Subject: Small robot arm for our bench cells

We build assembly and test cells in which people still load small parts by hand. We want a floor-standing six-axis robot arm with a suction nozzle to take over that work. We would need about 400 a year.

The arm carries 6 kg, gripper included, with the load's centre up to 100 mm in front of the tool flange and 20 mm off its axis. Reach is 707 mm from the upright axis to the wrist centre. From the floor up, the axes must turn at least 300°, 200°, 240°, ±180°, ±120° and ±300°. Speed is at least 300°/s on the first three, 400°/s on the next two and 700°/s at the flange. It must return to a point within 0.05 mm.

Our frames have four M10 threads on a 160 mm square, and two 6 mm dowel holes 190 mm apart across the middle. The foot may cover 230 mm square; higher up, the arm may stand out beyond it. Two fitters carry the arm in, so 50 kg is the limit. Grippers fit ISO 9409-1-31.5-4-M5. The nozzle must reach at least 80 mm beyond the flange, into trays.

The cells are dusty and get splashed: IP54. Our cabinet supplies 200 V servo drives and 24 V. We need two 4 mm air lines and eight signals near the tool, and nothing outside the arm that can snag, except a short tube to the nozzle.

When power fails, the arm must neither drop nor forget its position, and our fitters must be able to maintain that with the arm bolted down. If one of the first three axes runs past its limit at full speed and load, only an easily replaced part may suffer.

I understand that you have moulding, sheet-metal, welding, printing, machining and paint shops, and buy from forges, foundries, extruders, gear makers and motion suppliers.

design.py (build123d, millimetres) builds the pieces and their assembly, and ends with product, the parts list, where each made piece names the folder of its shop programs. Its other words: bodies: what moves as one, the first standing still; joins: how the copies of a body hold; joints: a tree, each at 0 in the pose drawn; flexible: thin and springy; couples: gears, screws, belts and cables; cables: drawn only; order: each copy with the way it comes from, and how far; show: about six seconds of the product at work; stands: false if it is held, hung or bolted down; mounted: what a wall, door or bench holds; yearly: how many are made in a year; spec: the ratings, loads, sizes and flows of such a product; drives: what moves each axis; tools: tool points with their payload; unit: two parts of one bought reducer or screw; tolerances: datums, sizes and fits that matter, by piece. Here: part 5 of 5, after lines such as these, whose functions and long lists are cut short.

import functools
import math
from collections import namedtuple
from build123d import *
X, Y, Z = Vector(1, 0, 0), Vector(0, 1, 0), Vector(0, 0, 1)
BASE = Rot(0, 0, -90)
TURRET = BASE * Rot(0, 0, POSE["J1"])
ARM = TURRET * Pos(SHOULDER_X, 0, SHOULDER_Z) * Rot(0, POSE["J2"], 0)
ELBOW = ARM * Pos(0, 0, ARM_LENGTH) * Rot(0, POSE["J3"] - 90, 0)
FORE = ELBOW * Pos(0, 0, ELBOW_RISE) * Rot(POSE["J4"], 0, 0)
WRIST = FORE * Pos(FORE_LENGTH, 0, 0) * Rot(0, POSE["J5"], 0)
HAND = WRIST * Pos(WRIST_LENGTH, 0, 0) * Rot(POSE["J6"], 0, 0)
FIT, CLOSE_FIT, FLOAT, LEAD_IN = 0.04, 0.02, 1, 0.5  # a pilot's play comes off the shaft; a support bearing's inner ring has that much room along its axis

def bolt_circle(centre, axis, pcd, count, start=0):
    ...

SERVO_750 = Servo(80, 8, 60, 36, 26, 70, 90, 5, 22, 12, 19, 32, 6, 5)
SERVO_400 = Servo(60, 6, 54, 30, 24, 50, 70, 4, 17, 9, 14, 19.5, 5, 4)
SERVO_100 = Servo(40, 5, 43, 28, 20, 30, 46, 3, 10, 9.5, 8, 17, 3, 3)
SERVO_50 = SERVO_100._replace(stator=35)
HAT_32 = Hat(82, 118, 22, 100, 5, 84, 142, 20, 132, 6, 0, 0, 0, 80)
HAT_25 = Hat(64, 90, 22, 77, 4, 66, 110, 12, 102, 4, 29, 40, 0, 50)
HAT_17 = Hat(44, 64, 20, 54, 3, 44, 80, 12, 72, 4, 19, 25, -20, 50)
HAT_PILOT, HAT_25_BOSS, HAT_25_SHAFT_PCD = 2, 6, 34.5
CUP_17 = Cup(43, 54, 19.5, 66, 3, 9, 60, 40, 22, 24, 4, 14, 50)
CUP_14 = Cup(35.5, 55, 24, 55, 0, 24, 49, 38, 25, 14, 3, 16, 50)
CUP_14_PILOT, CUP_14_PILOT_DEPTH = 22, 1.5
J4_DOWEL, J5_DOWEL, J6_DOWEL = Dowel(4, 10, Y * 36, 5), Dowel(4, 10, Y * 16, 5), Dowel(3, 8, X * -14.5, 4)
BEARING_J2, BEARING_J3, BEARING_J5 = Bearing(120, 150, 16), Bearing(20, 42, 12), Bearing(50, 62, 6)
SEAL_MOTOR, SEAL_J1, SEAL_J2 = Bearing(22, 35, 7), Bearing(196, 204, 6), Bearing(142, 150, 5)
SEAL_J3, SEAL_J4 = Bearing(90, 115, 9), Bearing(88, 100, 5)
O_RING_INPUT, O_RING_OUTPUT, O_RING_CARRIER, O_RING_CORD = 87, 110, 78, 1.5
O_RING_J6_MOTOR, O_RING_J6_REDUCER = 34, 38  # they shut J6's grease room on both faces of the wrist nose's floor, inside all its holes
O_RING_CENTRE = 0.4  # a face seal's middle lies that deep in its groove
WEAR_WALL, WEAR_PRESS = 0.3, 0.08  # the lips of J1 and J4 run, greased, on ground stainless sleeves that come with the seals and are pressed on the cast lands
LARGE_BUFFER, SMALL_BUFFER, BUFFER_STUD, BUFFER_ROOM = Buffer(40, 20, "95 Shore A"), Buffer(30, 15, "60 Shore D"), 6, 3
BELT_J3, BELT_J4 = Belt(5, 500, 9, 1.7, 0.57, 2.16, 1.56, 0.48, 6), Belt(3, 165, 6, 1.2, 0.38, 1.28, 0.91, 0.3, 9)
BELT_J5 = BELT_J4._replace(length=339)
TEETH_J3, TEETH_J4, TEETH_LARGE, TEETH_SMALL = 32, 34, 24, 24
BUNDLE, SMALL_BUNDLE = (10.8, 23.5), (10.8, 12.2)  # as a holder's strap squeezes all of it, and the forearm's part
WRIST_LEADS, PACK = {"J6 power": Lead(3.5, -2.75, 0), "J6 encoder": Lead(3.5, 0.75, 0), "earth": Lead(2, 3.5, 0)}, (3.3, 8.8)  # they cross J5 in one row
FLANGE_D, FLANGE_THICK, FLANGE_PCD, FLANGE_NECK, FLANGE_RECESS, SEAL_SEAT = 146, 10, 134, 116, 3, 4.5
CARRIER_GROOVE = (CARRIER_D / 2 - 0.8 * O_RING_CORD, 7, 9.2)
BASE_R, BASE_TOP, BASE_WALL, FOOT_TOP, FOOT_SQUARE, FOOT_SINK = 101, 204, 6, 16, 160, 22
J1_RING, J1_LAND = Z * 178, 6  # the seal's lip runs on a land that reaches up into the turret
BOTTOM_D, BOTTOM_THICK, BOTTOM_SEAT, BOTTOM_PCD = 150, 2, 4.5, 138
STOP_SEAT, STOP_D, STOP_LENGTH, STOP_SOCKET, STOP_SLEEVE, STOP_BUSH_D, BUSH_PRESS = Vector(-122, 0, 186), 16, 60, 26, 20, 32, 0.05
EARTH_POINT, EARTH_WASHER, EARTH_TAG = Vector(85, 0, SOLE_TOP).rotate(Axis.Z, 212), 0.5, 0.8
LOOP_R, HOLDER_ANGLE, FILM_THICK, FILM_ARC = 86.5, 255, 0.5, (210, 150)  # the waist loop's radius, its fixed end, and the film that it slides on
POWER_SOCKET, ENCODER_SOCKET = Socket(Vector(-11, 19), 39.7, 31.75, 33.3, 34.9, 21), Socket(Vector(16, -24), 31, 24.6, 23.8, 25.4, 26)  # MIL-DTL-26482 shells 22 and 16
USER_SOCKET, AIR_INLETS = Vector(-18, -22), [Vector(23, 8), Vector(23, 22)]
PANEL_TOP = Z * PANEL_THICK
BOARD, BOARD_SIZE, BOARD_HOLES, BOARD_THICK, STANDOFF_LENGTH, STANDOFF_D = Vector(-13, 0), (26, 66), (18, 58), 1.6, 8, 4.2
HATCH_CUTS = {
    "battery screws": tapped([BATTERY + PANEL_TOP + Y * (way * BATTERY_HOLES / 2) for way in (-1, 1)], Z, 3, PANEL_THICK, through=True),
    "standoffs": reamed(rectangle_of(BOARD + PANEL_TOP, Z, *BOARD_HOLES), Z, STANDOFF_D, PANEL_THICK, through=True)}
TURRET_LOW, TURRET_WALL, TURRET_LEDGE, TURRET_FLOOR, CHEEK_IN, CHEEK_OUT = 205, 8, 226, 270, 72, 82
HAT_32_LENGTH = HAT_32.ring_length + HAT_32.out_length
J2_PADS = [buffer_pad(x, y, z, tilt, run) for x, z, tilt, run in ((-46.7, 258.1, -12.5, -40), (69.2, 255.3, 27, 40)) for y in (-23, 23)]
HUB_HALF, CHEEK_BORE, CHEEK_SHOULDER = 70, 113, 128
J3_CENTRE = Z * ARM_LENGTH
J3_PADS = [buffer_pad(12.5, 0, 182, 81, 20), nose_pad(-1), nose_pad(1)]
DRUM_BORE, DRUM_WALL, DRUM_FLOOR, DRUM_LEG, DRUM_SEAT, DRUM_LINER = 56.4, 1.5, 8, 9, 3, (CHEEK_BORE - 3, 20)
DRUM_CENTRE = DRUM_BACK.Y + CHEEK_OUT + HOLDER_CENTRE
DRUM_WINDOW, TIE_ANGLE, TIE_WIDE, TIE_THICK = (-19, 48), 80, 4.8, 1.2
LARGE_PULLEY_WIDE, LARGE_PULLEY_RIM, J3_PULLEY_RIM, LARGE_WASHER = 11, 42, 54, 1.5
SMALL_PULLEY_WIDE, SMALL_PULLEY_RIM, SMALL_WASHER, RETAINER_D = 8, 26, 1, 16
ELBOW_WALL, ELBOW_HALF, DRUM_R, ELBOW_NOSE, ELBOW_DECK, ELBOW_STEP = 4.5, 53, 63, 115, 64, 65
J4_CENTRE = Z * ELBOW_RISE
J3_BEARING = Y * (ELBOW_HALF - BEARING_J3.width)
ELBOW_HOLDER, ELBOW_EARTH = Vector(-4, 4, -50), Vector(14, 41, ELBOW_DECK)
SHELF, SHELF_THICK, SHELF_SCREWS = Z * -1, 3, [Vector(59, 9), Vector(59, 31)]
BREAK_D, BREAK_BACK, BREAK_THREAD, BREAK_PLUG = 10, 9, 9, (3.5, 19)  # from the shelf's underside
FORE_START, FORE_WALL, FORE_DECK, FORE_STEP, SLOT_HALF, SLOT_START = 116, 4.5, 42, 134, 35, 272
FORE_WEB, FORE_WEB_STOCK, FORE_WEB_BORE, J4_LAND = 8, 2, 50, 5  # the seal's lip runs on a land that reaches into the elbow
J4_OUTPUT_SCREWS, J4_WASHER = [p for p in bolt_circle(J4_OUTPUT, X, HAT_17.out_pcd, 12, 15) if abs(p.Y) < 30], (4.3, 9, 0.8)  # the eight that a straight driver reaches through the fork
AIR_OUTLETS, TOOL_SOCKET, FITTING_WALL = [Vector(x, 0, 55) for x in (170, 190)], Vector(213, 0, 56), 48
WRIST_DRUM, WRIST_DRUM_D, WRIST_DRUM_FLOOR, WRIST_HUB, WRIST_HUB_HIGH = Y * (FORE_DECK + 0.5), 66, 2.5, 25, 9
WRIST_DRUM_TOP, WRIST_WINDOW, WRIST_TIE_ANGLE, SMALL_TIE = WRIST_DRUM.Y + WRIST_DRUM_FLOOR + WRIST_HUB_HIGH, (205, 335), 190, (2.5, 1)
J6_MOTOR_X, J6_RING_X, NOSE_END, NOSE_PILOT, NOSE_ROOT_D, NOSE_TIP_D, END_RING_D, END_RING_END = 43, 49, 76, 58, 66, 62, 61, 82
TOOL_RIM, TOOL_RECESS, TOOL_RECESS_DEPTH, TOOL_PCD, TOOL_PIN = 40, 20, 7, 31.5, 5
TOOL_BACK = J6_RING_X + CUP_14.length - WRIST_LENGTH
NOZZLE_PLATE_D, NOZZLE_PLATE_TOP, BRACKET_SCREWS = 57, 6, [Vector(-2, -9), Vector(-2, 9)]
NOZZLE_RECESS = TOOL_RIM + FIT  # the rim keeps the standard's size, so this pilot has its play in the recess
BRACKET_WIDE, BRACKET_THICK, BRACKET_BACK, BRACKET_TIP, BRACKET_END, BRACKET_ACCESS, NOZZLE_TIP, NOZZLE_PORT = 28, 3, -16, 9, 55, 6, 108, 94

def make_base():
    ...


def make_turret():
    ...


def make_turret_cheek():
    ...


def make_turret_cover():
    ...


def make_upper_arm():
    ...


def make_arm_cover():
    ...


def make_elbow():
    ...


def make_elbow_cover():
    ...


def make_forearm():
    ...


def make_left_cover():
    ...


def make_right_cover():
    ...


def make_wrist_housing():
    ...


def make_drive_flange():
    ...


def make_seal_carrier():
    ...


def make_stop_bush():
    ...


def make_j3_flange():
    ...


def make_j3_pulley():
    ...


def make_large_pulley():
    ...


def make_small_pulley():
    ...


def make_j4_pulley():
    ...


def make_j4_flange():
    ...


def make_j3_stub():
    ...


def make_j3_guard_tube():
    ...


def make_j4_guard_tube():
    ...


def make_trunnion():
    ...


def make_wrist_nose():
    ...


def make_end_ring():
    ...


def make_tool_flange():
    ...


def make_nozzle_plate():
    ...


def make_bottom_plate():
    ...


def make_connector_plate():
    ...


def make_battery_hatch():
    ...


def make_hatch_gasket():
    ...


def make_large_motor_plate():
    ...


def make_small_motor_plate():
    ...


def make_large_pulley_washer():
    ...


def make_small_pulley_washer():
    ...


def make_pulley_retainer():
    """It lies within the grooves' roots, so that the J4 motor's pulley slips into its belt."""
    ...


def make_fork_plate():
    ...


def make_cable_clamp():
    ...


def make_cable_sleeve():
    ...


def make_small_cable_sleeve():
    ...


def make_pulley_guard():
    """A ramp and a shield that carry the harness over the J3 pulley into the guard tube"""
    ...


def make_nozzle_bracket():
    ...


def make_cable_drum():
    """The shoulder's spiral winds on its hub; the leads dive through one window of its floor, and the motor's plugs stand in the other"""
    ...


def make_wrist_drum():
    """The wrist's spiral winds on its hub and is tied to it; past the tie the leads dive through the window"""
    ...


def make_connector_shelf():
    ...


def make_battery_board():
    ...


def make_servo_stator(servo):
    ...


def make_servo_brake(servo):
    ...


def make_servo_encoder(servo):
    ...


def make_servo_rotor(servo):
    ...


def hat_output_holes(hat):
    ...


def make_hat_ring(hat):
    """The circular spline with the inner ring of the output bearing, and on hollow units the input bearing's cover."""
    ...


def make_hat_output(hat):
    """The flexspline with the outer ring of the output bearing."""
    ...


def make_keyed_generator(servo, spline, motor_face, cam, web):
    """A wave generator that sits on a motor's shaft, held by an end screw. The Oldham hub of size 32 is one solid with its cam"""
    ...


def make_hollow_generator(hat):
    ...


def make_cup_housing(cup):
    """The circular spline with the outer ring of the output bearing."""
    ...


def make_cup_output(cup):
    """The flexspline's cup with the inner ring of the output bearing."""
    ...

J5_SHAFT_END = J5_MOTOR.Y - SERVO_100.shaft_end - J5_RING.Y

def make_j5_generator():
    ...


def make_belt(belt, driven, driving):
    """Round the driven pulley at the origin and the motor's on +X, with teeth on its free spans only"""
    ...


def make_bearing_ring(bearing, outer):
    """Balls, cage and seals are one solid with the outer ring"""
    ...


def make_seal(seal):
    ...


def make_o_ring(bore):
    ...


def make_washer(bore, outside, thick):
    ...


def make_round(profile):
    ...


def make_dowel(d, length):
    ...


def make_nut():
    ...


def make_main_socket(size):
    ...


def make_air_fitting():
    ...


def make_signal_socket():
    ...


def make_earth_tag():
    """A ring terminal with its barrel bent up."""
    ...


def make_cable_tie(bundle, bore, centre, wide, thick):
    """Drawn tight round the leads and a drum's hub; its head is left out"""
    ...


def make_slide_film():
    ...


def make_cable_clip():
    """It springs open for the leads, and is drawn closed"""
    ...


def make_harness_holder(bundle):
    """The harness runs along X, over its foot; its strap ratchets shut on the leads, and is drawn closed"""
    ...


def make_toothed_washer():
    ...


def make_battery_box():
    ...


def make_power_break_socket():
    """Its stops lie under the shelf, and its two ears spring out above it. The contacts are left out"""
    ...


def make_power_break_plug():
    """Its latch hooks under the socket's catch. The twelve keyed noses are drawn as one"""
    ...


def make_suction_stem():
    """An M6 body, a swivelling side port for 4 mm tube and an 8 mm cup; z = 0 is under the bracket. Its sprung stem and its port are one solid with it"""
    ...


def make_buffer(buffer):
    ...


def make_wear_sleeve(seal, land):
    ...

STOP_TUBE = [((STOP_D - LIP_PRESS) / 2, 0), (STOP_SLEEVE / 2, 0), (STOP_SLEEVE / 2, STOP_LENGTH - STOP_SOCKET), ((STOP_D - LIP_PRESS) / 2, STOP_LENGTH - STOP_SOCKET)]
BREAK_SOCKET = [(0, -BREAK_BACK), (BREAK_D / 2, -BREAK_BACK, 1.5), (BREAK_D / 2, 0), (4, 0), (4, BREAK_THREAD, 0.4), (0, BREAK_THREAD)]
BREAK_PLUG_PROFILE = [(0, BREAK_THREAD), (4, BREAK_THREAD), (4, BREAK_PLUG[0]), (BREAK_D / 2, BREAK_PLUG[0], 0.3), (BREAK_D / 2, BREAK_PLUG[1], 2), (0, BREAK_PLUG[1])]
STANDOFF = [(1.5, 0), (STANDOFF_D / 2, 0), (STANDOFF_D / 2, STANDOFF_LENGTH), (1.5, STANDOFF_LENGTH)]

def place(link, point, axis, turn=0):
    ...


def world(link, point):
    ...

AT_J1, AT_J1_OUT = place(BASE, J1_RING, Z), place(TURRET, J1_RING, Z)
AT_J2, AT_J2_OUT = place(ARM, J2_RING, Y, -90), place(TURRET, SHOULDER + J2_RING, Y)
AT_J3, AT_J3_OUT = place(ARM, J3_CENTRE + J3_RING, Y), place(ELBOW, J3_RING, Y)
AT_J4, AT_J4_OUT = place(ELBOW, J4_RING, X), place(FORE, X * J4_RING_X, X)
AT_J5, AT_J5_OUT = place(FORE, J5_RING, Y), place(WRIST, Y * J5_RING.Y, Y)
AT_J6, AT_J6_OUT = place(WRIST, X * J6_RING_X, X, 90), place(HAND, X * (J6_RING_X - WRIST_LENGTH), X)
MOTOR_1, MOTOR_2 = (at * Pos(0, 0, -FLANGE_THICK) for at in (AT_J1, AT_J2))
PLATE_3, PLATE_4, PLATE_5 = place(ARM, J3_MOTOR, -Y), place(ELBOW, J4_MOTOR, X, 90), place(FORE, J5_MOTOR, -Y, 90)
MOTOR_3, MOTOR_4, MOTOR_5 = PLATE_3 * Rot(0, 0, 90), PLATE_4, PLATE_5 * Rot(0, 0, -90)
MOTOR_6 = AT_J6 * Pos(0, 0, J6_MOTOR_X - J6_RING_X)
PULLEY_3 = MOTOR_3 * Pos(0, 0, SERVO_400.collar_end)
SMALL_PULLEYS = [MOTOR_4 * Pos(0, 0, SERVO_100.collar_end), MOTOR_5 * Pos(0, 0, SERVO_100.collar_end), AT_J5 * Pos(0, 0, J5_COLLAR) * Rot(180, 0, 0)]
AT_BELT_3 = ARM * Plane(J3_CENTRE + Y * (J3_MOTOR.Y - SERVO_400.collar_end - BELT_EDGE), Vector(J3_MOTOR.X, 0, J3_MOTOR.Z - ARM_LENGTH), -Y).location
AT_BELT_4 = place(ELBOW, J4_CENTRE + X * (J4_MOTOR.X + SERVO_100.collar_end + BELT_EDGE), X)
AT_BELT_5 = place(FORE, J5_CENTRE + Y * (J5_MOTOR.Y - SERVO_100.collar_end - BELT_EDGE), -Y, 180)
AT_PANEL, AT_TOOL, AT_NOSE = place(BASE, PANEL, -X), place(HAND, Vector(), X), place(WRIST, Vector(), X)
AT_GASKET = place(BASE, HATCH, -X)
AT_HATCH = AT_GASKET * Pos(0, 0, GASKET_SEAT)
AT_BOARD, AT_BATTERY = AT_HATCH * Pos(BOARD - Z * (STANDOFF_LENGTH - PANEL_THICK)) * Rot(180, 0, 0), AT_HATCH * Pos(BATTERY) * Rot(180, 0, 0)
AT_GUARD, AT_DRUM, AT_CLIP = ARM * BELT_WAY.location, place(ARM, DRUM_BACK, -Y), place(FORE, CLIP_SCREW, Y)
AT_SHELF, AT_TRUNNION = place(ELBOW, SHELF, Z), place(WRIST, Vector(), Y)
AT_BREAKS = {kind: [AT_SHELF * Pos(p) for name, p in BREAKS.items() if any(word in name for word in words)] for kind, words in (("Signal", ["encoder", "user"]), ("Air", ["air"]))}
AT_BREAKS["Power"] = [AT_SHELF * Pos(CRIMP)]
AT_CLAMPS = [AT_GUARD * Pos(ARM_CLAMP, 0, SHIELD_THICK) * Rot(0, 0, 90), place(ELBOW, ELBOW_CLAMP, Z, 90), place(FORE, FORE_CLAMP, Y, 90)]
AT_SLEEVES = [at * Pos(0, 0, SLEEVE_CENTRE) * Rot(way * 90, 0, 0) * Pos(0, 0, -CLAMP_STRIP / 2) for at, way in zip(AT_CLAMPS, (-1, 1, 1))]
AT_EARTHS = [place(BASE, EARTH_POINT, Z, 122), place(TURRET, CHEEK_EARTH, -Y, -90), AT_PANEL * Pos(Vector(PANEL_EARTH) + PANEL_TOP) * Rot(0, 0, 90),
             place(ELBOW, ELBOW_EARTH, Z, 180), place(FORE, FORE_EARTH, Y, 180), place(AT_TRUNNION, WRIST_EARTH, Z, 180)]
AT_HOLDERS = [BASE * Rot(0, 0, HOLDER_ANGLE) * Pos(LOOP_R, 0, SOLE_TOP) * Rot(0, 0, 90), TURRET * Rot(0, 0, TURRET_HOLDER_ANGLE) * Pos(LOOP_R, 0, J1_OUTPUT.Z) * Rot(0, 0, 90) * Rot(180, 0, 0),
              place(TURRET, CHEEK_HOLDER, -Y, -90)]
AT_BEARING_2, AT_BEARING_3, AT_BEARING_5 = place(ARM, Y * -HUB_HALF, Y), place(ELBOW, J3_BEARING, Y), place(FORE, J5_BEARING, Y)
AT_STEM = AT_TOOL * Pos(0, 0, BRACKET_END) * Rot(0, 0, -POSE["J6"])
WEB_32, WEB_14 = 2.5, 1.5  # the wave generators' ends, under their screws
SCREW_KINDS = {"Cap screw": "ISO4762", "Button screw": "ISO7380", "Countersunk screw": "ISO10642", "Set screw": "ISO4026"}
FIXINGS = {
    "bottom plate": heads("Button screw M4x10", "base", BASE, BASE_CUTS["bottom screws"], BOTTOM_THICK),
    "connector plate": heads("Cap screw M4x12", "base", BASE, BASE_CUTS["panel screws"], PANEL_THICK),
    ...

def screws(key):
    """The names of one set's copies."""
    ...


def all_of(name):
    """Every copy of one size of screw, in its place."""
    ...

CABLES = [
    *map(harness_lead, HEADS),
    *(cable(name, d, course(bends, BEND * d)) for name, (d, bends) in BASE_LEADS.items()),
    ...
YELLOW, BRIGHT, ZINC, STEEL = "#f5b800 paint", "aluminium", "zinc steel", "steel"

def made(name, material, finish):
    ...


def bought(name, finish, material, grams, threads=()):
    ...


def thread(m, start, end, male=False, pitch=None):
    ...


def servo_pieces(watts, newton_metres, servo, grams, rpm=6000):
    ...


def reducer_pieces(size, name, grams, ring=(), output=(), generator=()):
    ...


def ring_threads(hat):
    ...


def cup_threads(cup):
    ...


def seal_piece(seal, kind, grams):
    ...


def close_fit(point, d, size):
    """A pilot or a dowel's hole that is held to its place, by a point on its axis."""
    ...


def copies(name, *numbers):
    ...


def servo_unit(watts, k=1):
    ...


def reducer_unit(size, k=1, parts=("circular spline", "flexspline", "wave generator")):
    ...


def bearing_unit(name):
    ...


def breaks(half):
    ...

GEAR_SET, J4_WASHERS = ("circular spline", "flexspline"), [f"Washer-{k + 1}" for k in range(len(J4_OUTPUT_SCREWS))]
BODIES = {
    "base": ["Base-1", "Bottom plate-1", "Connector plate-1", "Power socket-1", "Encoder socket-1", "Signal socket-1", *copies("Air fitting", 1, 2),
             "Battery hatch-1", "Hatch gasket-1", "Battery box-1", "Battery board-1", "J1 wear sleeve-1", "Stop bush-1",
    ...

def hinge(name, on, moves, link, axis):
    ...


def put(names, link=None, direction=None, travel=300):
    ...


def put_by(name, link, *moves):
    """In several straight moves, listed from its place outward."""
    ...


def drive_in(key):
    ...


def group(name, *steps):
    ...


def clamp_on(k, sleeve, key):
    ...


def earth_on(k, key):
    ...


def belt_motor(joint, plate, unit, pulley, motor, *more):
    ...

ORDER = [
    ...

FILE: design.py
    belt_motor("J3", "Large motor plate-1", servo_unit(400), "Large pulley-1", MOTOR_3), put("@J3 motor", ARM, -Y), drive_in("J3 plate"),
    put("J3 belt-1", ARM, -Y), put("Large pulley washer-1", ARM, -Y), drive_in("J3 motor pulley"),
    group("forearm", put("Forearm-1"), put("J4 wear sleeve-1", FORE, -X, 40)),
    put("J4 guard tube-1", FORE, X), put("@forearm", FORE, X), put(J4_WASHERS, FORE, X), drive_in("J4 output"),
    *clamp_on(3, "Small cable sleeve-1", "forearm clamp"), *earth_on(5, "forearm earth"), put_by("J4 belt-1", ELBOW, X * -25, Z * 150),
    group("shelf", put("Connector shelf-1"), put(breaks("socket"), AT_SHELF, -Z, 30), put(copies("Air fitting", 5, 6), AT_SHELF, Z, 30)),
    put_by("@shelf", ELBOW, Z * 36, Y * -8, X * -4, Z * 150), drive_in("shelf"), *clamp_on(2, "Cable sleeve-2", "elbow clamp"),
    put_by("Power break plug-1", ELBOW, Z * 15, Y * -4, Z * 150), put(copies("Signal break plug", 1, 2, 3), ELBOW, Z), *earth_on(4, "elbow earth"),
    belt_motor("J4", "Small motor plate-1", servo_unit(100), "Small pulley-1", MOTOR_4, put("Pulley retainer-1", MOTOR_4, Z), drive_in("J4 motor pulley")),
    put_by("@J4 motor", ELBOW, X * -19, Z * 150), drive_in("J4 plate"),
    put("Fork plate-1", FORE, X), drive_in("fork plate"), put([*copies("Air fitting", 3, 4), "Signal socket-2"], FORE, Z),
    group("wrist housing", put("Wrist housing-1"), put("J5 dowel-1", WRIST, -Y, 40)),
    put("@wrist housing", FORE, X), put(reducer_unit("Compact 17"), FORE, -Y), drive_in("J5 housing"), drive_in("J5 output"),
    put(bearing_unit("J5 bearing"), FORE, Y), put("Trunnion-1", FORE, Y), drive_in("trunnion"), *earth_on(6, "wrist earth"), put("Small pulley-3", FORE, -Y),
    belt_motor("J5", "Small motor plate-2", servo_unit(100, 2), "Small pulley-2", MOTOR_5), put("@J5 motor", FORE, -Y), drive_in("J5 plate"),
    put("J5 belt-1", FORE, -Y), put(copies("Small pulley washer", 1, 2), FORE, -Y), drive_in("J5 motor pulley"), drive_in("J5 pulley"),
    group("J6 module", put("Wrist nose-1"), put("J6 motor O-ring-1", WRIST, -X), put(servo_unit(50), WRIST, -X), drive_in("J6 motor"),
          put("Compact 14 wave generator-1", WRIST, X), drive_in("J6 generator"),
          group("J6 gear", put(reducer_unit("Compact 14", 1, GEAR_SET)), put("J6 reducer O-ring-1", AT_J6, -Z)), put("@J6 gear", WRIST, X)),
    put("@J6 module", WRIST, X, 150), put("End ring-1", WRIST, X, 60), drive_in("end ring"),
    group("tool flange", put("Tool flange-1"), put("J6 dowel-1", HAND, -X, 40)), put("@tool flange", WRIST, X, 60), drive_in("tool flange"),
    put("Harness holder-3", TURRET, -Y), drive_in("cheek holder"), {"put": ["Cable tie-1"], "in_place": "tied"}, *earth_on(2, "cheek earth"),
    put("Pulley guard-1", ARM, -Y), *clamp_on(1, "Cable sleeve-1", "arm clamp"), put("Cable clip-1", FORE, Y), drive_in("cable clip"),
    put("Wrist drum-1", FORE, Y), drive_in("wrist drum"), {"put": ["Small cable tie-1"], "in_place": "tied"},
    group("connector plate", put("Connector plate-1"), put(["Power socket-1", "Encoder socket-1"], AT_PANEL, Z), drive_in("sockets"), put([*copies("Air fitting", 1, 2), "Signal socket-1"], AT_PANEL, Z)),
    group("battery hatch", put("Battery hatch-1"), put(copies("Standoff", 1, 2, 3, 4), AT_HATCH, Z), put("Battery board-1", AT_HATCH, -Z), drive_in("board"),
          put("Battery box-1", AT_HATCH, -Z), drive_in("battery"), put("Hatch gasket-1", AT_HATCH, -Z)),
    put("@connector plate", BASE, -X), drive_in("connector plate"), *earth_on(3, "outside earth"), put("@battery hatch", BASE, -X), drive_in("battery hatch"),
    put("Bottom plate-1", BASE, -Z), drive_in("bottom plate"),
    put("Turret cover-1", TURRET, -Y), drive_in("turret cover"), put("Arm cover-1", ARM, -Y), drive_in("arm cover"), put("Elbow cover-1", ELBOW, Z), drive_in("elbow cover"),
    put("Right cover-1", FORE, -Y), drive_in("right cover"), put("Left cover-1", FORE, Y), drive_in("left cover"), drive_in("left cheek"),
    group("nozzle plate", put("Nozzle plate-1"), put("Dowel-1", HAND, -X, 60)),
    put("@nozzle plate", HAND, X, 60), drive_in("nozzle plate"), put("Nozzle bracket-1", HAND, X, 60), drive_in("nozzle bracket"),
    put("Suction stem-1", HAND, X, 30), put_by("Stem nut-1", AT_TOOL, Z * -12, X * 80)]

product = {
    "name": "Six-axis robot arm, 6 kg",
    "yearly": 400,
    "pieces": {
        # The foundry heat-treats the castings to T6 (yield 165 MPa) before they are machined; that is no step of the shop's
        **made("Base", "aluminium A356", "black paint"),
        **{name: entry for casting in ("Turret", "Turret cheek", "Turret cover", "Upper arm", "Arm cover", "Elbow", "Elbow cover", "Forearm", "Left cover", "Right cover", "Wrist housing")
           for name, entry in made(casting, "aluminium A356", YELLOW).items()},
        **{name: entry for turned in ("Drive flange", "Seal carrier", "J3 flange", "J4 flange", "Trunnion", "J3 pulley", "J4 pulley", "Large pulley", "Small pulley")
           for name, entry in made(turned, "aluminium 7075-T6", BRIGHT).items()},
        **{name: entry for sheet in ("Bottom plate", "Large motor plate", "Small motor plate", "Large pulley washer", "Small pulley washer", "Pulley retainer", "Pulley guard", "Cable clamp", "Connector shelf")
           for name, entry in made(sheet, "steel DC01", ZINC).items()},
        **made("Battery hatch", "aluminium 5052-H32", BRIGHT), **made("Hatch gasket", "rubber CR", "black rubber"), **made("Stop bush", "alloy steel 42CrMo4", ZINC),
        **made("Connector plate", "aluminium 5052-H32", BRIGHT), **made("Fork plate", "aluminium 5052-H32", YELLOW), **made("Battery board", "FR4", "green plastic"),
        **made("J3 stub", "alloy steel 42CrMo4", "blackened steel"), **made("J3 guard tube", "acetal (POM)", "white plastic"), **made("J4 guard tube", "acetal (POM)", "white plastic"),
        **made("Wrist nose", "aluminium 6061-T6", YELLOW), **made("End ring", "aluminium 6061-T6", "black paint"), **made("Tool flange", "alloy steel 42CrMo4", "nickel"),
        **made("Wrist drum", "PA12", "white plastic"),
        **made("Cable drum", "PA12", "white plastic"), **made("Cable sleeve", "rubber CR", "black rubber"), **made("Small cable sleeve", "rubber CR", "black rubber"),
        **made("Nozzle plate", "aluminium 6061-T6", BRIGHT), **made("Nozzle bracket", "aluminium 5052-H32", BRIGHT),
        **servo_pieces(750, 2.39, SERVO_750, (1500, 600, 600, 200)), **servo_pieces(400, 1.27, SERVO_400, (800, 300, 350, 120)),
        **servo_pieces(100, 0.32, SERVO_100, (270, 70, 160, 50)), **servo_pieces(50, 0.16, SERVO_50, (200, 50, 160, 50), 7000),
        **reducer_pieces("Size 32", "strain wave reducer unit, hat type, size 32, 80:1, with Oldham hub and crossed-roller bearing", (1450, 1050, 470), ring_threads(HAT_32)),
        **reducer_pieces("Size 25", "strain wave reducer unit, hollow, size 25, 50:1, with crossed-roller bearing", (900, 650, 400), ring_threads(HAT_25),
                         generator=[thread(3, p, p + Z * 7.5) for p in bolt_circle(Vector(), Z, HAT_25_SHAFT_PCD, 4, 45)]),
        **reducer_pieces("Hollow 17", "strain wave reducer unit, hollow, size 17, 50:1, with crossed-roller bearing", (420, 300, 180), ring_threads(HAT_17),
                         [thread(HAT_17.out_screw, p + Z * HAT_17.out_length, p) for p in hat_output_holes(HAT_17)]),
        **reducer_pieces("Compact 17", "strain wave reducer unit, ultra-flat cup type, size 17, 50:1, with input shaft and crossed-roller bearing", (260, 110, 70),
                         output=cup_threads(CUP_17), generator=[thread(3, Z * J5_SHAFT_END, Z * (J5_SHAFT_END + 7.5))]),
        **reducer_pieces("Compact 14", "strain wave reducer unit, ultra-flat cup type, size 14, 50:1, with crossed-roller bearing", (230, 85, 40), output=cup_threads(CUP_14)),
        "J2 bearing outer ring": bought("sealed ball bearing 6824 C3, 120 x 150 x 16", STEEL, "steel", 340),
        "J2 bearing inner ring": bought("sealed ball bearing 6824 C3, 120 x 150 x 16", STEEL, "steel", 200),
        "J3 bearing outer ring": {"bought": "BEARING 6004"}, "J3 bearing inner ring": {"bought": "BEARING 6004"},
        **{f"J5 bearing {ring} ring": bought("sealed ball bearing 6710, 50 x 62 x 6", STEEL, "steel", grams) for ring, grams in (("outer", 22), ("inner", 12))},
        **{f"{joint} belt": bought(f"timing belt HTD {belt.length}-{belt.pitch}M-{belt.width}", "black rubber", "rubber CR", grams)
           for joint, belt, grams in (("J3", BELT_J3, 18), ("J4", BELT_J4, 3), ("J5", BELT_J5, 5))},
        "Motor seal": seal_piece(SEAL_MOTOR, "shaft seal", 7), "J1 seal": seal_piece(SEAL_J1, "shaft seal", 14), "J2 seal": seal_piece(SEAL_J2, "shaft seal", 12),
        "J3 seal": seal_piece(SEAL_J3, "shaft seal", 45), "J4 seal": seal_piece(SEAL_J4, "shaft seal", 7),
        **{f"{name} O-ring": {"bought": f"ORING {bore}x{O_RING_CORD}"} for name, bore in (
            ("Input", O_RING_INPUT), ("Output", O_RING_OUTPUT), ("Carrier", O_RING_CARRIER), ("J6 motor", O_RING_J6_MOTOR), ("J6 reducer", O_RING_J6_REDUCER))},
        "Power socket": bought("flanged circular connector MIL-DTL-26482 22-21 for motor power, 600 V 13 A, 21 poles of size 16", "nickel", "aluminium", 50),
        "Encoder socket": bought("flanged circular connector MIL-DTL-26482 16-26 for encoders and brakes, 7.5 A, 26 poles of size 20", "nickel", "aluminium", 28),
        "Signal socket": bought("M12 panel socket with cap, 30 V 1.5 A, 12 poles", "black plastic", "brass", 15, [thread(12, Vector(), Z * -7, True, 1)]),
        **{f"Power break {half}": bought(f"latching crimp connector {half}, 3 mm pitch, 600 V 5 A, 2 x 6 poles", "black plastic", "PA6 V0", 3) for half in ("socket", "plug")},
        **{f"Signal break {half}": bought(f"keyed miniature circular {half} M8x1, 30 V 1.5 A, 12 poles", "nickel", "brass", 5, [thread(8, Z * start, Z * BREAK_THREAD, half == "socket", 1)])
           for half, start in (("socket", 0), ("plug", BREAK_PLUG[0]))},
        "Air fitting": bought("push-in bulkhead fitting M8x1 for 4 mm tube", "nickel", "brass", 8, [thread(8, Vector(), Z * -7, True, 1)]),
        "Battery box": bought("battery box with a 3.6 V primary cell ER14505", "black plastic", "ABS", 32),
        "Earth tag": bought("ring terminal M4", "brass", "brass", 1), "Toothed washer": bought("toothed lock washer DIN 6797 A4.3", ZINC, "steel", 0.11),
        "Standoff": {"bought": f"STANDOFF M3x{STANDOFF_LENGTH}"}, "Dowel": {"bought": "ISO2338 5x12"}, "Washer": {"bought": "ISO7089 M4"},
        **{f"{joint} dowel": {"bought": f"ISO2338 {dowel.d}x{dowel.length}"} for joint, dowel in (("J4", J4_DOWEL), ("J5", J5_DOWEL), ("J6", J6_DOWEL))},
        "Stop pin": {"bought": f"ISO2338 {STOP_D}x{STOP_LENGTH}"}, "Stop sleeve": bought(f"polyurethane tube {STOP_D} x {STOP_SLEEVE}, 90 Shore A", "black rubber", "TPU", 5),
        **{f"{name} buffer": bought(f"polyurethane buffer {size.d} x {size.high}, {size.shore}, with M6 stud", "#dfa51c plastic", "TPU", grams, [thread(6, Vector(), Z * -BUFFER_STUD, True)])
           for name, size, grams in (("Large", LARGE_BUFFER, 42), ("Small", SMALL_BUFFER, 20))},
        **{f"{joint} wear sleeve": bought(f"ground wear sleeve for a shaft seal, {seal.bore} x {WEAR_WALL}, stainless", STEEL, "stainless steel 304", grams)
           for joint, seal, grams in (("J1", SEAL_J1, 8), ("J4", SEAL_J4, 3))},
        "Harness holder": bought("nylon harness holder with a ratchet strap, for an M3 screw", "black plastic", "PA6", 1.5),
        "Small harness holder": bought("small nylon harness holder with a ratchet strap, for an M3 screw", "black plastic", "PA6", 1),
        "Small cable tie": {**bought(f"nylon cable tie {SMALL_TIE[0]} x 100", "black plastic", "PA6", 0.2), "flexible": True},
        "Cable tie": {**bought(f"nylon cable tie {TIE_WIDE} x 160", "black plastic", "PA6", 0.5), "flexible": True}, "Cable clip": bought("nylon cable clip for an M3 screw", "black plastic", "PA6", 0.8),
        "Slide film": {**bought(f"self-adhesive polyamide slide film {FILM_THICK}", "white plastic", "PA6", 52), "flexible": True},
        "Suction stem": bought("suction cup 8 mm on a sprung M6 stem, with a side port for 4 mm tube that swivels on ball bearings", "blackened steel", "brass", 18, [thread(6, Vector(), Z * -9, True)]), "Stem nut": {"bought": "ISO4035 M6"},
        **{f.screw: {"bought": f"{SCREW_KINDS[f.screw.rsplit(' ', 1)[0]]} {f.screw.rsplit(' ', 1)[1]}", "finish": "blackened steel"} for f in FIXINGS.values()}},
    "bodies": {name: members + [copy for key, f in FIXINGS.items() if f.body == name for copy in screws(key)] for name, members in BODIES.items()},
    "joins": [
        *[[f"Motor seal-{k}", f"Seal carrier-{k}", "press"] for k in (1, 2)], ["J1 seal-1", "Turret-1", "press"], ["J2 seal-1", "Upper arm-1", "press"],
        ["J3 seal-1", "Elbow-1", "press"], ["J4 seal-1", "Elbow-1", "press"],
        ["J2 bearing outer ring-1", "Upper arm-1", "press"], ["J3 bearing outer ring-1", "Elbow-1", "press"], ["J5 bearing outer ring-1", "Forearm-1", "press"],
        ["J3 guard tube-1", "Elbow-1", "snap"], ["Small cable tie-1", "Wrist drum-1", "tie"], ["J4 dowel-1", "Hollow 17 flexspline-1", "press"],
        ["Power break socket-1", "Connector shelf-1", "snap"], ["Power break plug-1", "Power break socket-1", "snap"],
        ["J1 wear sleeve-1", "Base-1", "press"], ["J4 wear sleeve-1", "Forearm-1", "press"],
        ["Stop bush-1", "Base-1", "press"], ["Stop pin-1", "Stop bush-1", "press"], ["Stop sleeve-1", "Stop pin-1", "press"], ["Slide film-1", "Base-1", "glue"], ["Cable tie-1", "Cable drum-1", "tie"],
        ["J5 dowel-1", "Wrist housing-1", "press"], ["J6 dowel-1", "Tool flange-1", "press"], ["Dowel-1", "Nozzle plate-1", "press"],
        *[[f"Standoff-{k}", "Battery hatch-1", "press"] for k in (1, 2, 3, 4)]],
    # The ranges are the controller's limits. Beyond them J1 meets its stop pin, and J2 and J3 their buffers; the wrist's axes have the controller's limits alone.
    "joints": [
        hinge("J1", "base", "turret", AT_J1, Z), hinge("J2", "turret", "upper arm", ARM, Y), hinge("J3", "upper arm", "elbow", ELBOW, Y),
        hinge("J4", "elbow", "forearm", AT_J4, Z), hinge("J5", "forearm", "wrist", WRIST, Y), hinge("J6", "wrist", "flange", HAND, X),
        hinge("J1 rotor", "base", "J1 rotor", MOTOR_1, Z), hinge("J2 rotor", "upper arm", "J2 rotor", MOTOR_2, Z),
        hinge("J3 input", "upper arm", "J3 input", AT_J3, Z), hinge("J3 rotor", "upper arm", "J3 rotor", MOTOR_3, -Z),
        hinge("J4 input", "elbow", "J4 input", AT_J4, Z), hinge("J4 rotor", "elbow", "J4 rotor", MOTOR_4, Z),
        hinge("J5 input", "forearm", "J5 input", AT_J5, Z), hinge("J5 rotor", "forearm", "J5 rotor", MOTOR_5, -Z),
        hinge("J6 rotor", "wrist", "J6 rotor", MOTOR_6, Z)],
    "couples": [
        *[{"follows": follower, "drive": joint, "ratio": ratio, "between": [f"{size} wave generator-{k}", f"{size} flexspline-{k}"], "unit": True} for follower, joint, ratio, size, k in (
            ("J1 rotor", "J1", -HAT_32.ratio, "Size 32", 1), ("J2 rotor", "J2", HAT_32.ratio, "Size 32", 2), ("J3 input", "J3", -HAT_25.ratio, "Size 25", 1),
            ("J4 input", "J4", -HAT_17.ratio, "Hollow 17", 1), ("J5 input", "J5", -CUP_17.ratio, "Compact 17", 1), ("J6 rotor", "J6", -CUP_14.ratio, "Compact 14", 1))],
        {"follows": "J3 rotor", "drive": "J3 input", "between": ["Large pulley-1", "J3 pulley-1"], "belt": "J3 belt-1"},
        {"follows": "J4 rotor", "drive": "J4 input", "between": ["Small pulley-1", "J4 pulley-1"], "belt": "J4 belt-1"},
        {"follows": "J5 rotor", "drive": "J5 input", "between": ["Small pulley-2", "Small pulley-3"], "belt": "J5 belt-1"}],
    # Rated: motor torque x ratio x 0.75, or the reducer's limit for average torque if that is lower. Peak: three times that, or the reducer's repeated peak.
    # J1's top speed turns its reducer at 5070 rpm, a little over the usual 4800 with grease, so it is for short moves only.
    "drives": [{"joint": joint, "by": [f"Servo {watts} W stator-{k}", f"Servo {watts} W rotor-{k}"], "rated": rated, "peak": peak, "speed": speed, "brake": True}
               for joint, watts, k, rated, peak, speed in (("J1", 750, 1, 143, 395, 380), ("J2", 750, 2, 143, 395, 350), ("J3", 400, 1, 63, 127, 480),
                                                           ("J4", 100, 1, 17, 44, 490), ("J5", 100, 2, 12, 23, 565), ("J6", 50, 1, 4.8, 12, 815))],
    "tools": [{"on": "Tool flange-1", "at": world(HAND, Vector()), "payload_kg": 6}],
    # The controller stands in its own cabinet; its cables end at the two sockets of the connector plate.
    # Each motor has a power and brake lead and an encoder lead of its own. Those of J5 and J6, the user lead and the air lines are parted on the elbow's shelf.
    #   A lead is thin-walled ETFE cores that lie loose and greased in a sleeve, which is left off where J3 and J4 twist them; it is drawn as one cable
    # Motor rails: six servo drivers, 200 V three-phase, on 18 poles of the power socket (13 A, cores to 1.5 mm2). Peak currents: J1 and J2 12 A on 1.0 mm2,
    #   J3 7 A on 0.75 mm2, J4 and J5 3.3 A on 0.3 mm2, J6 2.7 A on 0.2 mm2. The controller's breaker and each driver's overload and short-circuit trips guard the motors and their leads.
    # Brake rail: 24 V, 1.9 A in all (0.4 A on J1 and J2, 0.3 A on J3, 0.25 A on each wrist axis), six switched outputs and two returns, through the encoder socket into the power leads.
    # Encoder rail: 5 V, 0.6 A on four poles, and six data pairs, from the drivers through the encoder socket and the grey leads; two poles carry the screens.
    # Back-up rail: 3.6 V, 0.3 mA, from the cell through the battery board's fuse and diode to the encoder socket, where it joins each encoder's lead.
    # User rail: 24 V, 1.5 A and ten signals, from the M12 socket at the base to the one on the forearm; two air lines, 5 bar or vacuum, beside it.
    # Earth: a fixed conductor of 2.5 mm2 goes to the tag outside the connector plate, so that the robot stays earthed with the plugs out. The power socket's other three poles
    #   are bridged, and go by 1.5 mm2 to a tag on the base's floor, and from tag to tag to the turret's cheek, the elbow and the forearm; 0.75 mm2 goes on to the wrist,
    #   which is 0.05 ohm from the socket. The upper arm is earthed through the frames of the J2 and J3 motors, by cores of 1.0 and 0.75 mm2.
    # The stop buttons of cell and pendant open two channels in the controller, which cut the six drivers and the brake rail; the springs then close the brakes.
    "cables": CABLES,
    "order": ORDER,
    "show": [{"move": {"J2": -14, "J3": -4, "J5": 18}, "seconds": 0.7},
             {"move": {"J1": 69, "J2": -22, "J3": -8, "J5": 30, "J6": -90}, "seconds": 1.1},
             {"move": {"J2": 7, "J3": -22, "J5": 15}, "seconds": 0.7},
             {"move": {"J1": 120, "J2": -55, "J3": -45, "J4": 110, "J5": 50, "J6": 200}, "seconds": 1.3},
             {"move": {"J1": 60, "J4": -100, "J5": -70, "J6": -180}, "seconds": 1.1},
             {"move": {"J1": 0, "J2": 0, "J3": 0, "J4": 0, "J5": 0, "J6": 0}, "seconds": 1.2}],
    # Where a pilot and a dowel go in together, the dowel's hole is reamed from a zero that is probed on the pilot, or on the rim that is turned with it.
    "tolerances": {
        "Tool flange": {"general": "ISO 2768-mK", "datums": [[0, TOOL_PCD / 2, 0], [0, TOOL_RIM / 2, TOOL_BACK / 2]],
                        "features": [close_fit(Z * (TOOL_BACK / 2), TOOL_RIM, "h8"), close_fit(Vector(TOOL_PCD / 2, 0, TOOL_BACK / 2), TOOL_PIN, "H7"),
                                     {"at": [0, 0, -TOOL_RECESS_DEPTH / 2], "d": TOOL_RECESS, "size": "H7"},
                                     close_fit(Z * (TOOL_BACK - LEAD_IN), CUP_14_PILOT - FIT, "h7"), close_fit(J6_DOWEL.place + Z * (TOOL_BACK + 2), J6_DOWEL.d, "H7")]},
        "Nozzle plate": {"general": "ISO 2768-mK", "datums": [[0, TOOL_PCD / 2, 0], [0, NOZZLE_RECESS / 2, -1]],
                         "features": [close_fit(-Z, NOZZLE_RECESS, "H8"), close_fit(Vector(TOOL_PCD / 2, 0, NOZZLE_PLATE_TOP / 2), TOOL_PIN, "H7")]}},
    "stands": False,
    # It is lifted at J2 = 0, J3 = 150, where its weight lies over the foot, by a round sling choked on the upper arm's fork under the elbow, and hangs until it is bolted.
    "mounted": ["Base-1"],  # by the user's four M10 bolts with washers, and two dowels
    # Covers and plates are closed with liquid sealant, which is neither drawn nor a join
    "spec": {"grams": 43000, "volts": 200, "ip": 54, "mates": [["Tool flange-1", "PCD 31.5"], ["Base-1", "holes 160"]]}}

if __name__ == "__main__":
    servo_750, servo_400, servo_100, servo_50 = ([make(servo) for make in (make_servo_stator, make_servo_rotor, make_servo_brake, make_servo_encoder)]
                                                 for servo in (SERVO_750, SERVO_400, SERVO_100, SERVO_50))
    drive_flange, motor_seal, ring_32, output_32 = make_drive_flange(), make_seal(SEAL_MOTOR), make_hat_ring(HAT_32), make_hat_output(HAT_32)
    generator_32 = make_keyed_generator(SERVO_750, HAT_32.spline, -FLANGE_THICK, (6, 20), WEB_32)
    input_ring, output_ring, carrier_ring, carrier = make_o_ring(O_RING_INPUT), make_o_ring(O_RING_OUTPUT), make_o_ring(O_RING_CARRIER), make_seal_carrier()
    small_plate, small_pulley, small_washer = make_small_motor_plate(), make_small_pulley(), make_small_pulley_washer()
    signal_socket, air_fitting, clamp, sleeve, holder = make_signal_socket(), make_air_fitting(), make_cable_clamp(), make_cable_sleeve(), make_harness_holder(BUNDLE)
    standoff, toothed_washer, earth_tag, large_buffer, small_buffer = make_round(STANDOFF), make_toothed_washer(), make_earth_tag(), make_buffer(LARGE_BUFFER), make_buffer(SMALL_BUFFER)
    break_socket, break_plug, washer = make_round(BREAK_SOCKET), make_round(BREAK_PLUG_PROFILE), make_washer(*J4_WASHER)
    assembly = Compound(children=[
        BASE * make_base(),  # Base-1
        place(BASE, Z * BOTTOM_SEAT, -Z) * make_bottom_plate(),  # Bottom plate-1
        AT_PANEL * make_connector_plate(),  # Connector plate-1
        AT_PANEL * Pos(POWER_SOCKET.place + PANEL_TOP) * make_main_socket(POWER_SOCKET),  # Power socket-1
        AT_PANEL * Pos(ENCODER_SOCKET.place + PANEL_TOP) * make_main_socket(ENCODER_SOCKET),  # Encoder socket-1
        AT_PANEL * Pos(USER_SOCKET + PANEL_TOP) * signal_socket,  # Signal socket-1
        *[AT_PANEL * Pos(p + PANEL_TOP) * air_fitting for p in AIR_INLETS],  # Air fitting
        AT_GASKET * make_hatch_gasket(),  # Hatch gasket-1
        AT_HATCH * make_battery_hatch(),  # Battery hatch-1
        *[place(AT_HATCH, p, -Z) * standoff for p in HATCH_CUTS["standoffs"].points],  # Standoff
        AT_BOARD * make_battery_board(),  # Battery board-1
        AT_BATTERY * make_battery_box(),  # Battery box-1
        *[at * toothed_washer for at in AT_EARTHS],  # Toothed washer
        *[at * Pos(0, 0, EARTH_WASHER) * earth_tag for at in AT_EARTHS],  # Earth tag
        *[at * holder for at in AT_HOLDERS],  # Harness holder
        BASE * make_slide_film(),  # Slide film-1
        BASE * Pos(0, 0, BASE_TOP) * make_wear_sleeve(SEAL_J1, J1_LAND),  # J1 wear sleeve-1
        BASE * Pos(STOP_SEAT) * make_stop_bush(),  # Stop bush-1
        BASE * Pos(STOP_SEAT - Z * STOP_SOCKET) * make_dowel(STOP_D, STOP_LENGTH),  # Stop pin-1
        BASE * Pos(STOP_SEAT) * make_round(STOP_TUBE),  # Stop sleeve-1
        *[at * servo_750[0] for at in (MOTOR_1, MOTOR_2)],  # Servo 750 W stator
        *[at * servo_750[1] for at in (MOTOR_1, MOTOR_2)],  # Servo 750 W rotor
        *[at * servo_750[2] for at in (MOTOR_1, MOTOR_2)],  # Servo 750 W brake
        *[at * servo_750[3] for at in (MOTOR_1, MOTOR_2)],  # Servo 750 W encoder
        *[at * drive_flange for at in (MOTOR_1, MOTOR_2)],  # Drive flange
        *[at * carrier for at in (MOTOR_1, MOTOR_2)],  # Seal carrier
        *[at * Pos(0, 0, sum(CARRIER_GROOVE[1:]) / 2) * carrier_ring for at in (MOTOR_1, MOTOR_2)],  # Carrier O-ring
        *[place(at, Z * (SEAL_SEAT + SEAL_MOTOR.width), -Z) * motor_seal for at in (MOTOR_1, MOTOR_2)],  # Motor seal
        *[at * ring_32 for at in (AT_J1, AT_J2)],  # Size 32 circular spline
        *[at * output_32 for at in (AT_J1_OUT, AT_J2_OUT)],  # Size 32 flexspline
        *[at * generator_32 for at in (AT_J1, AT_J2)],  # Size 32 wave generator
        *[at * Pos(0, 0, O_RING_CENTRE) * input_ring for at in (AT_J1, AT_J2)],  # Input O-ring
        *[at * Pos(0, 0, HAT_32_LENGTH - O_RING_CENTRE) * output_ring for at in (AT_J1_OUT, AT_J2_OUT)],  # Output O-ring
        TURRET * make_turret(),  # Turret-1
        TURRET * Pos(0, 0, TURRET_LOW) * make_seal(SEAL_J1),  # J1 seal-1
        *[place(link, pad.point, pad.axis) * large_buffer for link, pads in ((TURRET, J2_PADS), (ARM, J3_PADS[:1])) for pad in pads],  # Large buffer
        *[place(ARM, pad.point, pad.axis) * small_buffer for pad in J3_PADS[1:]],  # Small buffer
        TURRET * make_turret_cheek(),  # Turret cheek-1
        TURRET * make_turret_cover(),  # Turret cover-1
        *[at * clamp for at in AT_CLAMPS],  # Cable clamp

        *[at * sleeve for at in AT_SLEEVES[:2]],  # Cable sleeve
        AT_SLEEVES[2] * make_small_cable_sleeve(),  # Small cable sleeve-1
        AT_DRUM * make_cable_drum(),  # Cable drum-1
        AT_DRUM * Rot(0, 0, TIE_ANGLE) * make_cable_tie(BUNDLE, DRUM_BORE, DRUM_CENTRE, TIE_WIDE, TIE_THICK),  # Cable tie-1
        AT_BEARING_2 * make_bearing_ring(BEARING_J2, True),  # J2 bearing outer ring-1
        AT_BEARING_2 * make_bearing_ring(BEARING_J2, False),  # J2 bearing inner ring-1
        ARM * make_upper_arm(),  # Upper arm-1
        ARM * make_arm_cover(),  # Arm cover-1
        place(ARM, Y * (HUB_HALF - SEAL_J2.width), Y) * make_seal(SEAL_J2),  # J2 seal-1
        AT_GUARD * make_pulley_guard(),  # Pulley guard-1
        MOTOR_3 * servo_400[0],  # Servo 400 W stator-1
        MOTOR_3 * servo_400[1],  # Servo 400 W rotor-1
        MOTOR_3 * servo_400[2],  # Servo 400 W brake-1
        MOTOR_3 * servo_400[3],  # Servo 400 W encoder-1
        PLATE_3 * make_large_motor_plate(),  # Large motor plate-1
        PULLEY_3 * make_large_pulley(),  # Large pulley-1
        PULLEY_3 * Pos(0, 0, LARGE_PULLEY_WIDE) * make_large_pulley_washer(),  # Large pulley washer-1
        AT_BELT_3 * make_belt(BELT_J3, TEETH_J3, TEETH_LARGE),  # J3 belt-1
        AT_J3 * make_j3_pulley(),  # J3 pulley-1
        AT_J3 * make_j3_flange(),  # J3 flange-1
        AT_J3 * make_hat_ring(HAT_25),  # Size 25 circular spline-1
        AT_J3_OUT * make_hat_output(HAT_25),  # Size 25 flexspline-1
        AT_J3 * make_hollow_generator(HAT_25),  # Size 25 wave generator-1
        place(ARM, J3_CENTRE + J3_BEARING - Y * FLOAT, Y) * make_j3_stub(),  # J3 stub-1
        AT_BEARING_3 * make_bearing_ring(BEARING_J3, True),  # J3 bearing outer ring-1
        AT_BEARING_3 * make_bearing_ring(BEARING_J3, False),  # J3 bearing inner ring-1
        ELBOW * make_elbow(),  # Elbow-1
        ELBOW * make_elbow_cover(),  # Elbow cover-1
        place(ELBOW, Y * (SEAL_J3.width - ELBOW_HALF), -Y) * make_seal(SEAL_J3),  # J3 seal-1
        place(ELBOW, Vector(), Y) * make_j3_guard_tube(),  # J3 guard tube-1
        *[at * servo_100[0] for at in (MOTOR_4, MOTOR_5)],  # Servo 100 W stator
        *[at * servo_100[1] for at in (MOTOR_4, MOTOR_5)],  # Servo 100 W rotor
        *[at * servo_100[2] for at in (MOTOR_4, MOTOR_5)],  # Servo 100 W brake
        *[at * servo_100[3] for at in (MOTOR_4, MOTOR_5)],  # Servo 100 W encoder
        *[at * small_plate for at in (PLATE_4, PLATE_5)],  # Small motor plate
        *[at * small_pulley for at in SMALL_PULLEYS],  # Small pulley
        *[at * Pos(0, 0, SMALL_PULLEY_WIDE) * small_washer for at in SMALL_PULLEYS[1:]],  # Small pulley washer
        SMALL_PULLEYS[0] * Pos(0, 0, SMALL_PULLEY_WIDE) * make_pulley_retainer(),  # Pulley retainer-1
        AT_BELT_4 * make_belt(BELT_J4, TEETH_J4, TEETH_SMALL),  # J4 belt-1
        AT_J4 * make_j4_pulley(),  # J4 pulley-1
        AT_J4 * make_j4_flange(),  # J4 flange-1
        AT_J4 * make_hat_ring(HAT_17),  # Hollow 17 circular spline-1
        AT_J4_OUT * make_hat_output(HAT_17),  # Hollow 17 flexspline-1
        AT_J4 * make_hollow_generator(HAT_17),  # Hollow 17 wave generator-1
        place(ELBOW, J4_CENTRE + X * ELBOW_NOSE, -X) * make_seal(SEAL_J4),  # J4 seal-1
        place(ELBOW, ELBOW_HOLDER, Z) * make_harness_holder(SMALL_BUNDLE),  # Small harness holder-1
        AT_SHELF * make_connector_shelf(),  # Connector shelf-1
        *[at * make_power_break_socket() for at in AT_BREAKS["Power"]],  # Power break socket
        *[at * make_power_break_plug() for at in AT_BREAKS["Power"]],  # Power break plug
        *[at * break_socket for at in AT_BREAKS["Signal"]],  # Signal break socket
        *[at * break_plug for at in AT_BREAKS["Signal"]],  # Signal break plug
        FORE * make_forearm(),  # Forearm-1
        place(FORE, X * FORE_START, -X) * make_wear_sleeve(SEAL_J4, J4_LAND),  # J4 wear sleeve-1
        AT_J4_OUT * Pos(J4_DOWEL.place + Z * (HAT_17.ring_length + HAT_17.out_length - J4_DOWEL.depth)) * make_dowel(*J4_DOWEL[:2]),  # J4 dowel-1
        *[place(FORE, p + X * FORE_WEB, X) * washer for p in J4_OUTPUT_SCREWS],  # Washer
        FORE * make_left_cover(),  # Left cover-1
        FORE * make_right_cover(),  # Right cover-1
        place(FORE, Vector(), X) * make_j4_guard_tube(),  # J4 guard tube-1
        place(FORE, X * SLOT_START, X) * make_fork_plate(),  # Fork plate-1
        AT_CLIP * make_cable_clip(),  # Cable clip-1
        *[FORE * Pos(p) * air_fitting for p in AIR_OUTLETS],  # Air fitting
        *[at * Pos(0, 0, SHELF_THICK) * Rot(0, 0, 30) * air_fitting for at in AT_BREAKS["Air"]],  # Air fitting
        FORE * Pos(TOOL_SOCKET) * signal_socket,  # Signal socket-2
        AT_BELT_5 * make_belt(BELT_J5, TEETH_SMALL, TEETH_SMALL),  # J5 belt-1
        AT_J5 * make_cup_housing(CUP_17),  # Compact 17 circular spline-1
        AT_J5_OUT * make_cup_output(CUP_17),  # Compact 17 flexspline-1
        AT_J5_OUT * Pos(J5_DOWEL.place + Z * (CUP_17.length - J5_DOWEL.depth)) * make_dowel(*J5_DOWEL[:2]),  # J5 dowel-1
        AT_J5 * make_j5_generator(),  # Compact 17 wave generator-1
        AT_TRUNNION * make_trunnion(),  # Trunnion-1
        AT_TRUNNION * make_wrist_drum(),  # Wrist drum-1
        AT_TRUNNION * Rot(0, 0, -WRIST_TIE_ANGLE) * make_cable_tie(PACK, WRIST_HUB - 2 * DRUM_WALL, WRIST_DRUM_TOP - PACK[1] / 2, *SMALL_TIE),  # Small cable tie-1
        AT_BEARING_5 * make_bearing_ring(BEARING_J5, True),  # J5 bearing outer ring-1
        AT_BEARING_5 * make_bearing_ring(BEARING_J5, False),  # J5 bearing inner ring-1
        WRIST * make_wrist_housing(),  # Wrist housing-1
        AT_NOSE * make_wrist_nose(),  # Wrist nose-1
        MOTOR_6 * servo_50[0],  # Servo 50 W stator-1
        MOTOR_6 * servo_50[1],  # Servo 50 W rotor-1
        MOTOR_6 * servo_50[2],  # Servo 50 W brake-1
        MOTOR_6 * servo_50[3],  # Servo 50 W encoder-1
        MOTOR_6 * Pos(0, 0, O_RING_CENTRE) * make_o_ring(O_RING_J6_MOTOR),  # J6 motor O-ring-1
        AT_J6 * Pos(0, 0, O_RING_CENTRE) * make_o_ring(O_RING_J6_REDUCER),  # J6 reducer O-ring-1
        AT_J6 * make_cup_housing(CUP_14),  # Compact 14 circular spline-1
        AT_J6_OUT * make_cup_output(CUP_14),  # Compact 14 flexspline-1
        AT_J6_OUT * Pos(J6_DOWEL.place + Z * (CUP_14.length - J6_DOWEL.depth)) * make_dowel(*J6_DOWEL[:2]),  # J6 dowel-1
        AT_J6 * make_keyed_generator(SERVO_50, CUP_14.spline, J6_MOTOR_X - J6_RING_X, (4, 10), WEB_14),  # Compact 14 wave generator-1
        AT_NOSE * make_end_ring(),  # End ring-1
        AT_TOOL * make_tool_flange(),  # Tool flange-1
        AT_TOOL * Pos(TOOL_PCD / 2, 0, NOZZLE_PLATE_TOP - 12) * make_dowel(TOOL_PIN, 12),  # Dowel-1
        AT_TOOL * make_nozzle_plate(),  # Nozzle plate-1
        AT_TOOL * make_nozzle_bracket(),  # Nozzle bracket-1
        AT_STEM * make_suction_stem(),  # Suction stem-1
        AT_TOOL * Pos(0, 0, BRACKET_END - BRACKET_THICK - 3.2) * make_nut(),  # Stem nut-1
        *all_of("Button screw M3x6"),  # Button screw M3x6
        *all_of("Button screw M3x8"),  # Button screw M3x8
        *all_of("Button screw M4x6"),  # Button screw M4x6
        *all_of("Button screw M4x10"),  # Button screw M4x10
        *all_of("Button screw M4x12"),  # Button screw M4x12
        *all_of("Cap screw M3x6"),  # Cap screw M3x6
        *all_of("Cap screw M3x8"),  # Cap screw M3x8
        *all_of("Cap screw M3x10"),  # Cap screw M3x10
        *all_of("Cap screw M3x12"),  # Cap screw M3x12
        *all_of("Cap screw M3x16"),  # Cap screw M3x16
        *all_of("Cap screw M3x20"),  # Cap screw M3x20
        *all_of("Cap screw M3x40"),  # Cap screw M3x40
        *all_of("Cap screw M4x8"),  # Cap screw M4x8
        *all_of("Cap screw M4x10"),  # Cap screw M4x10
        *all_of("Cap screw M4x12"),  # Cap screw M4x12
        *all_of("Cap screw M4x16"),  # Cap screw M4x16
        *all_of("Cap screw M4x20"),  # Cap screw M4x20
        *all_of("Cap screw M4x25"),  # Cap screw M4x25
        *all_of("Cap screw M5x12"),  # Cap screw M5x12
        *all_of("Cap screw M5x14"),  # Cap screw M5x14
        *all_of("Cap screw M5x20"),  # Cap screw M5x20
        *all_of("Cap screw M6x16"),  # Cap screw M6x16
        *all_of("Cap screw M6x20"),  # Cap screw M6x20
        *all_of("Cap screw M6x30"),  # Cap screw M6x30
        *all_of("Cap screw M6x40"),  # Cap screw M6x40
        *all_of("Countersunk screw M3x8"),  # Countersunk screw M3x8
        *all_of("Countersunk screw M5x12"),  # Countersunk screw M5x12
        *all_of("Set screw M3x6"),  # Set screw M3x6
    ])
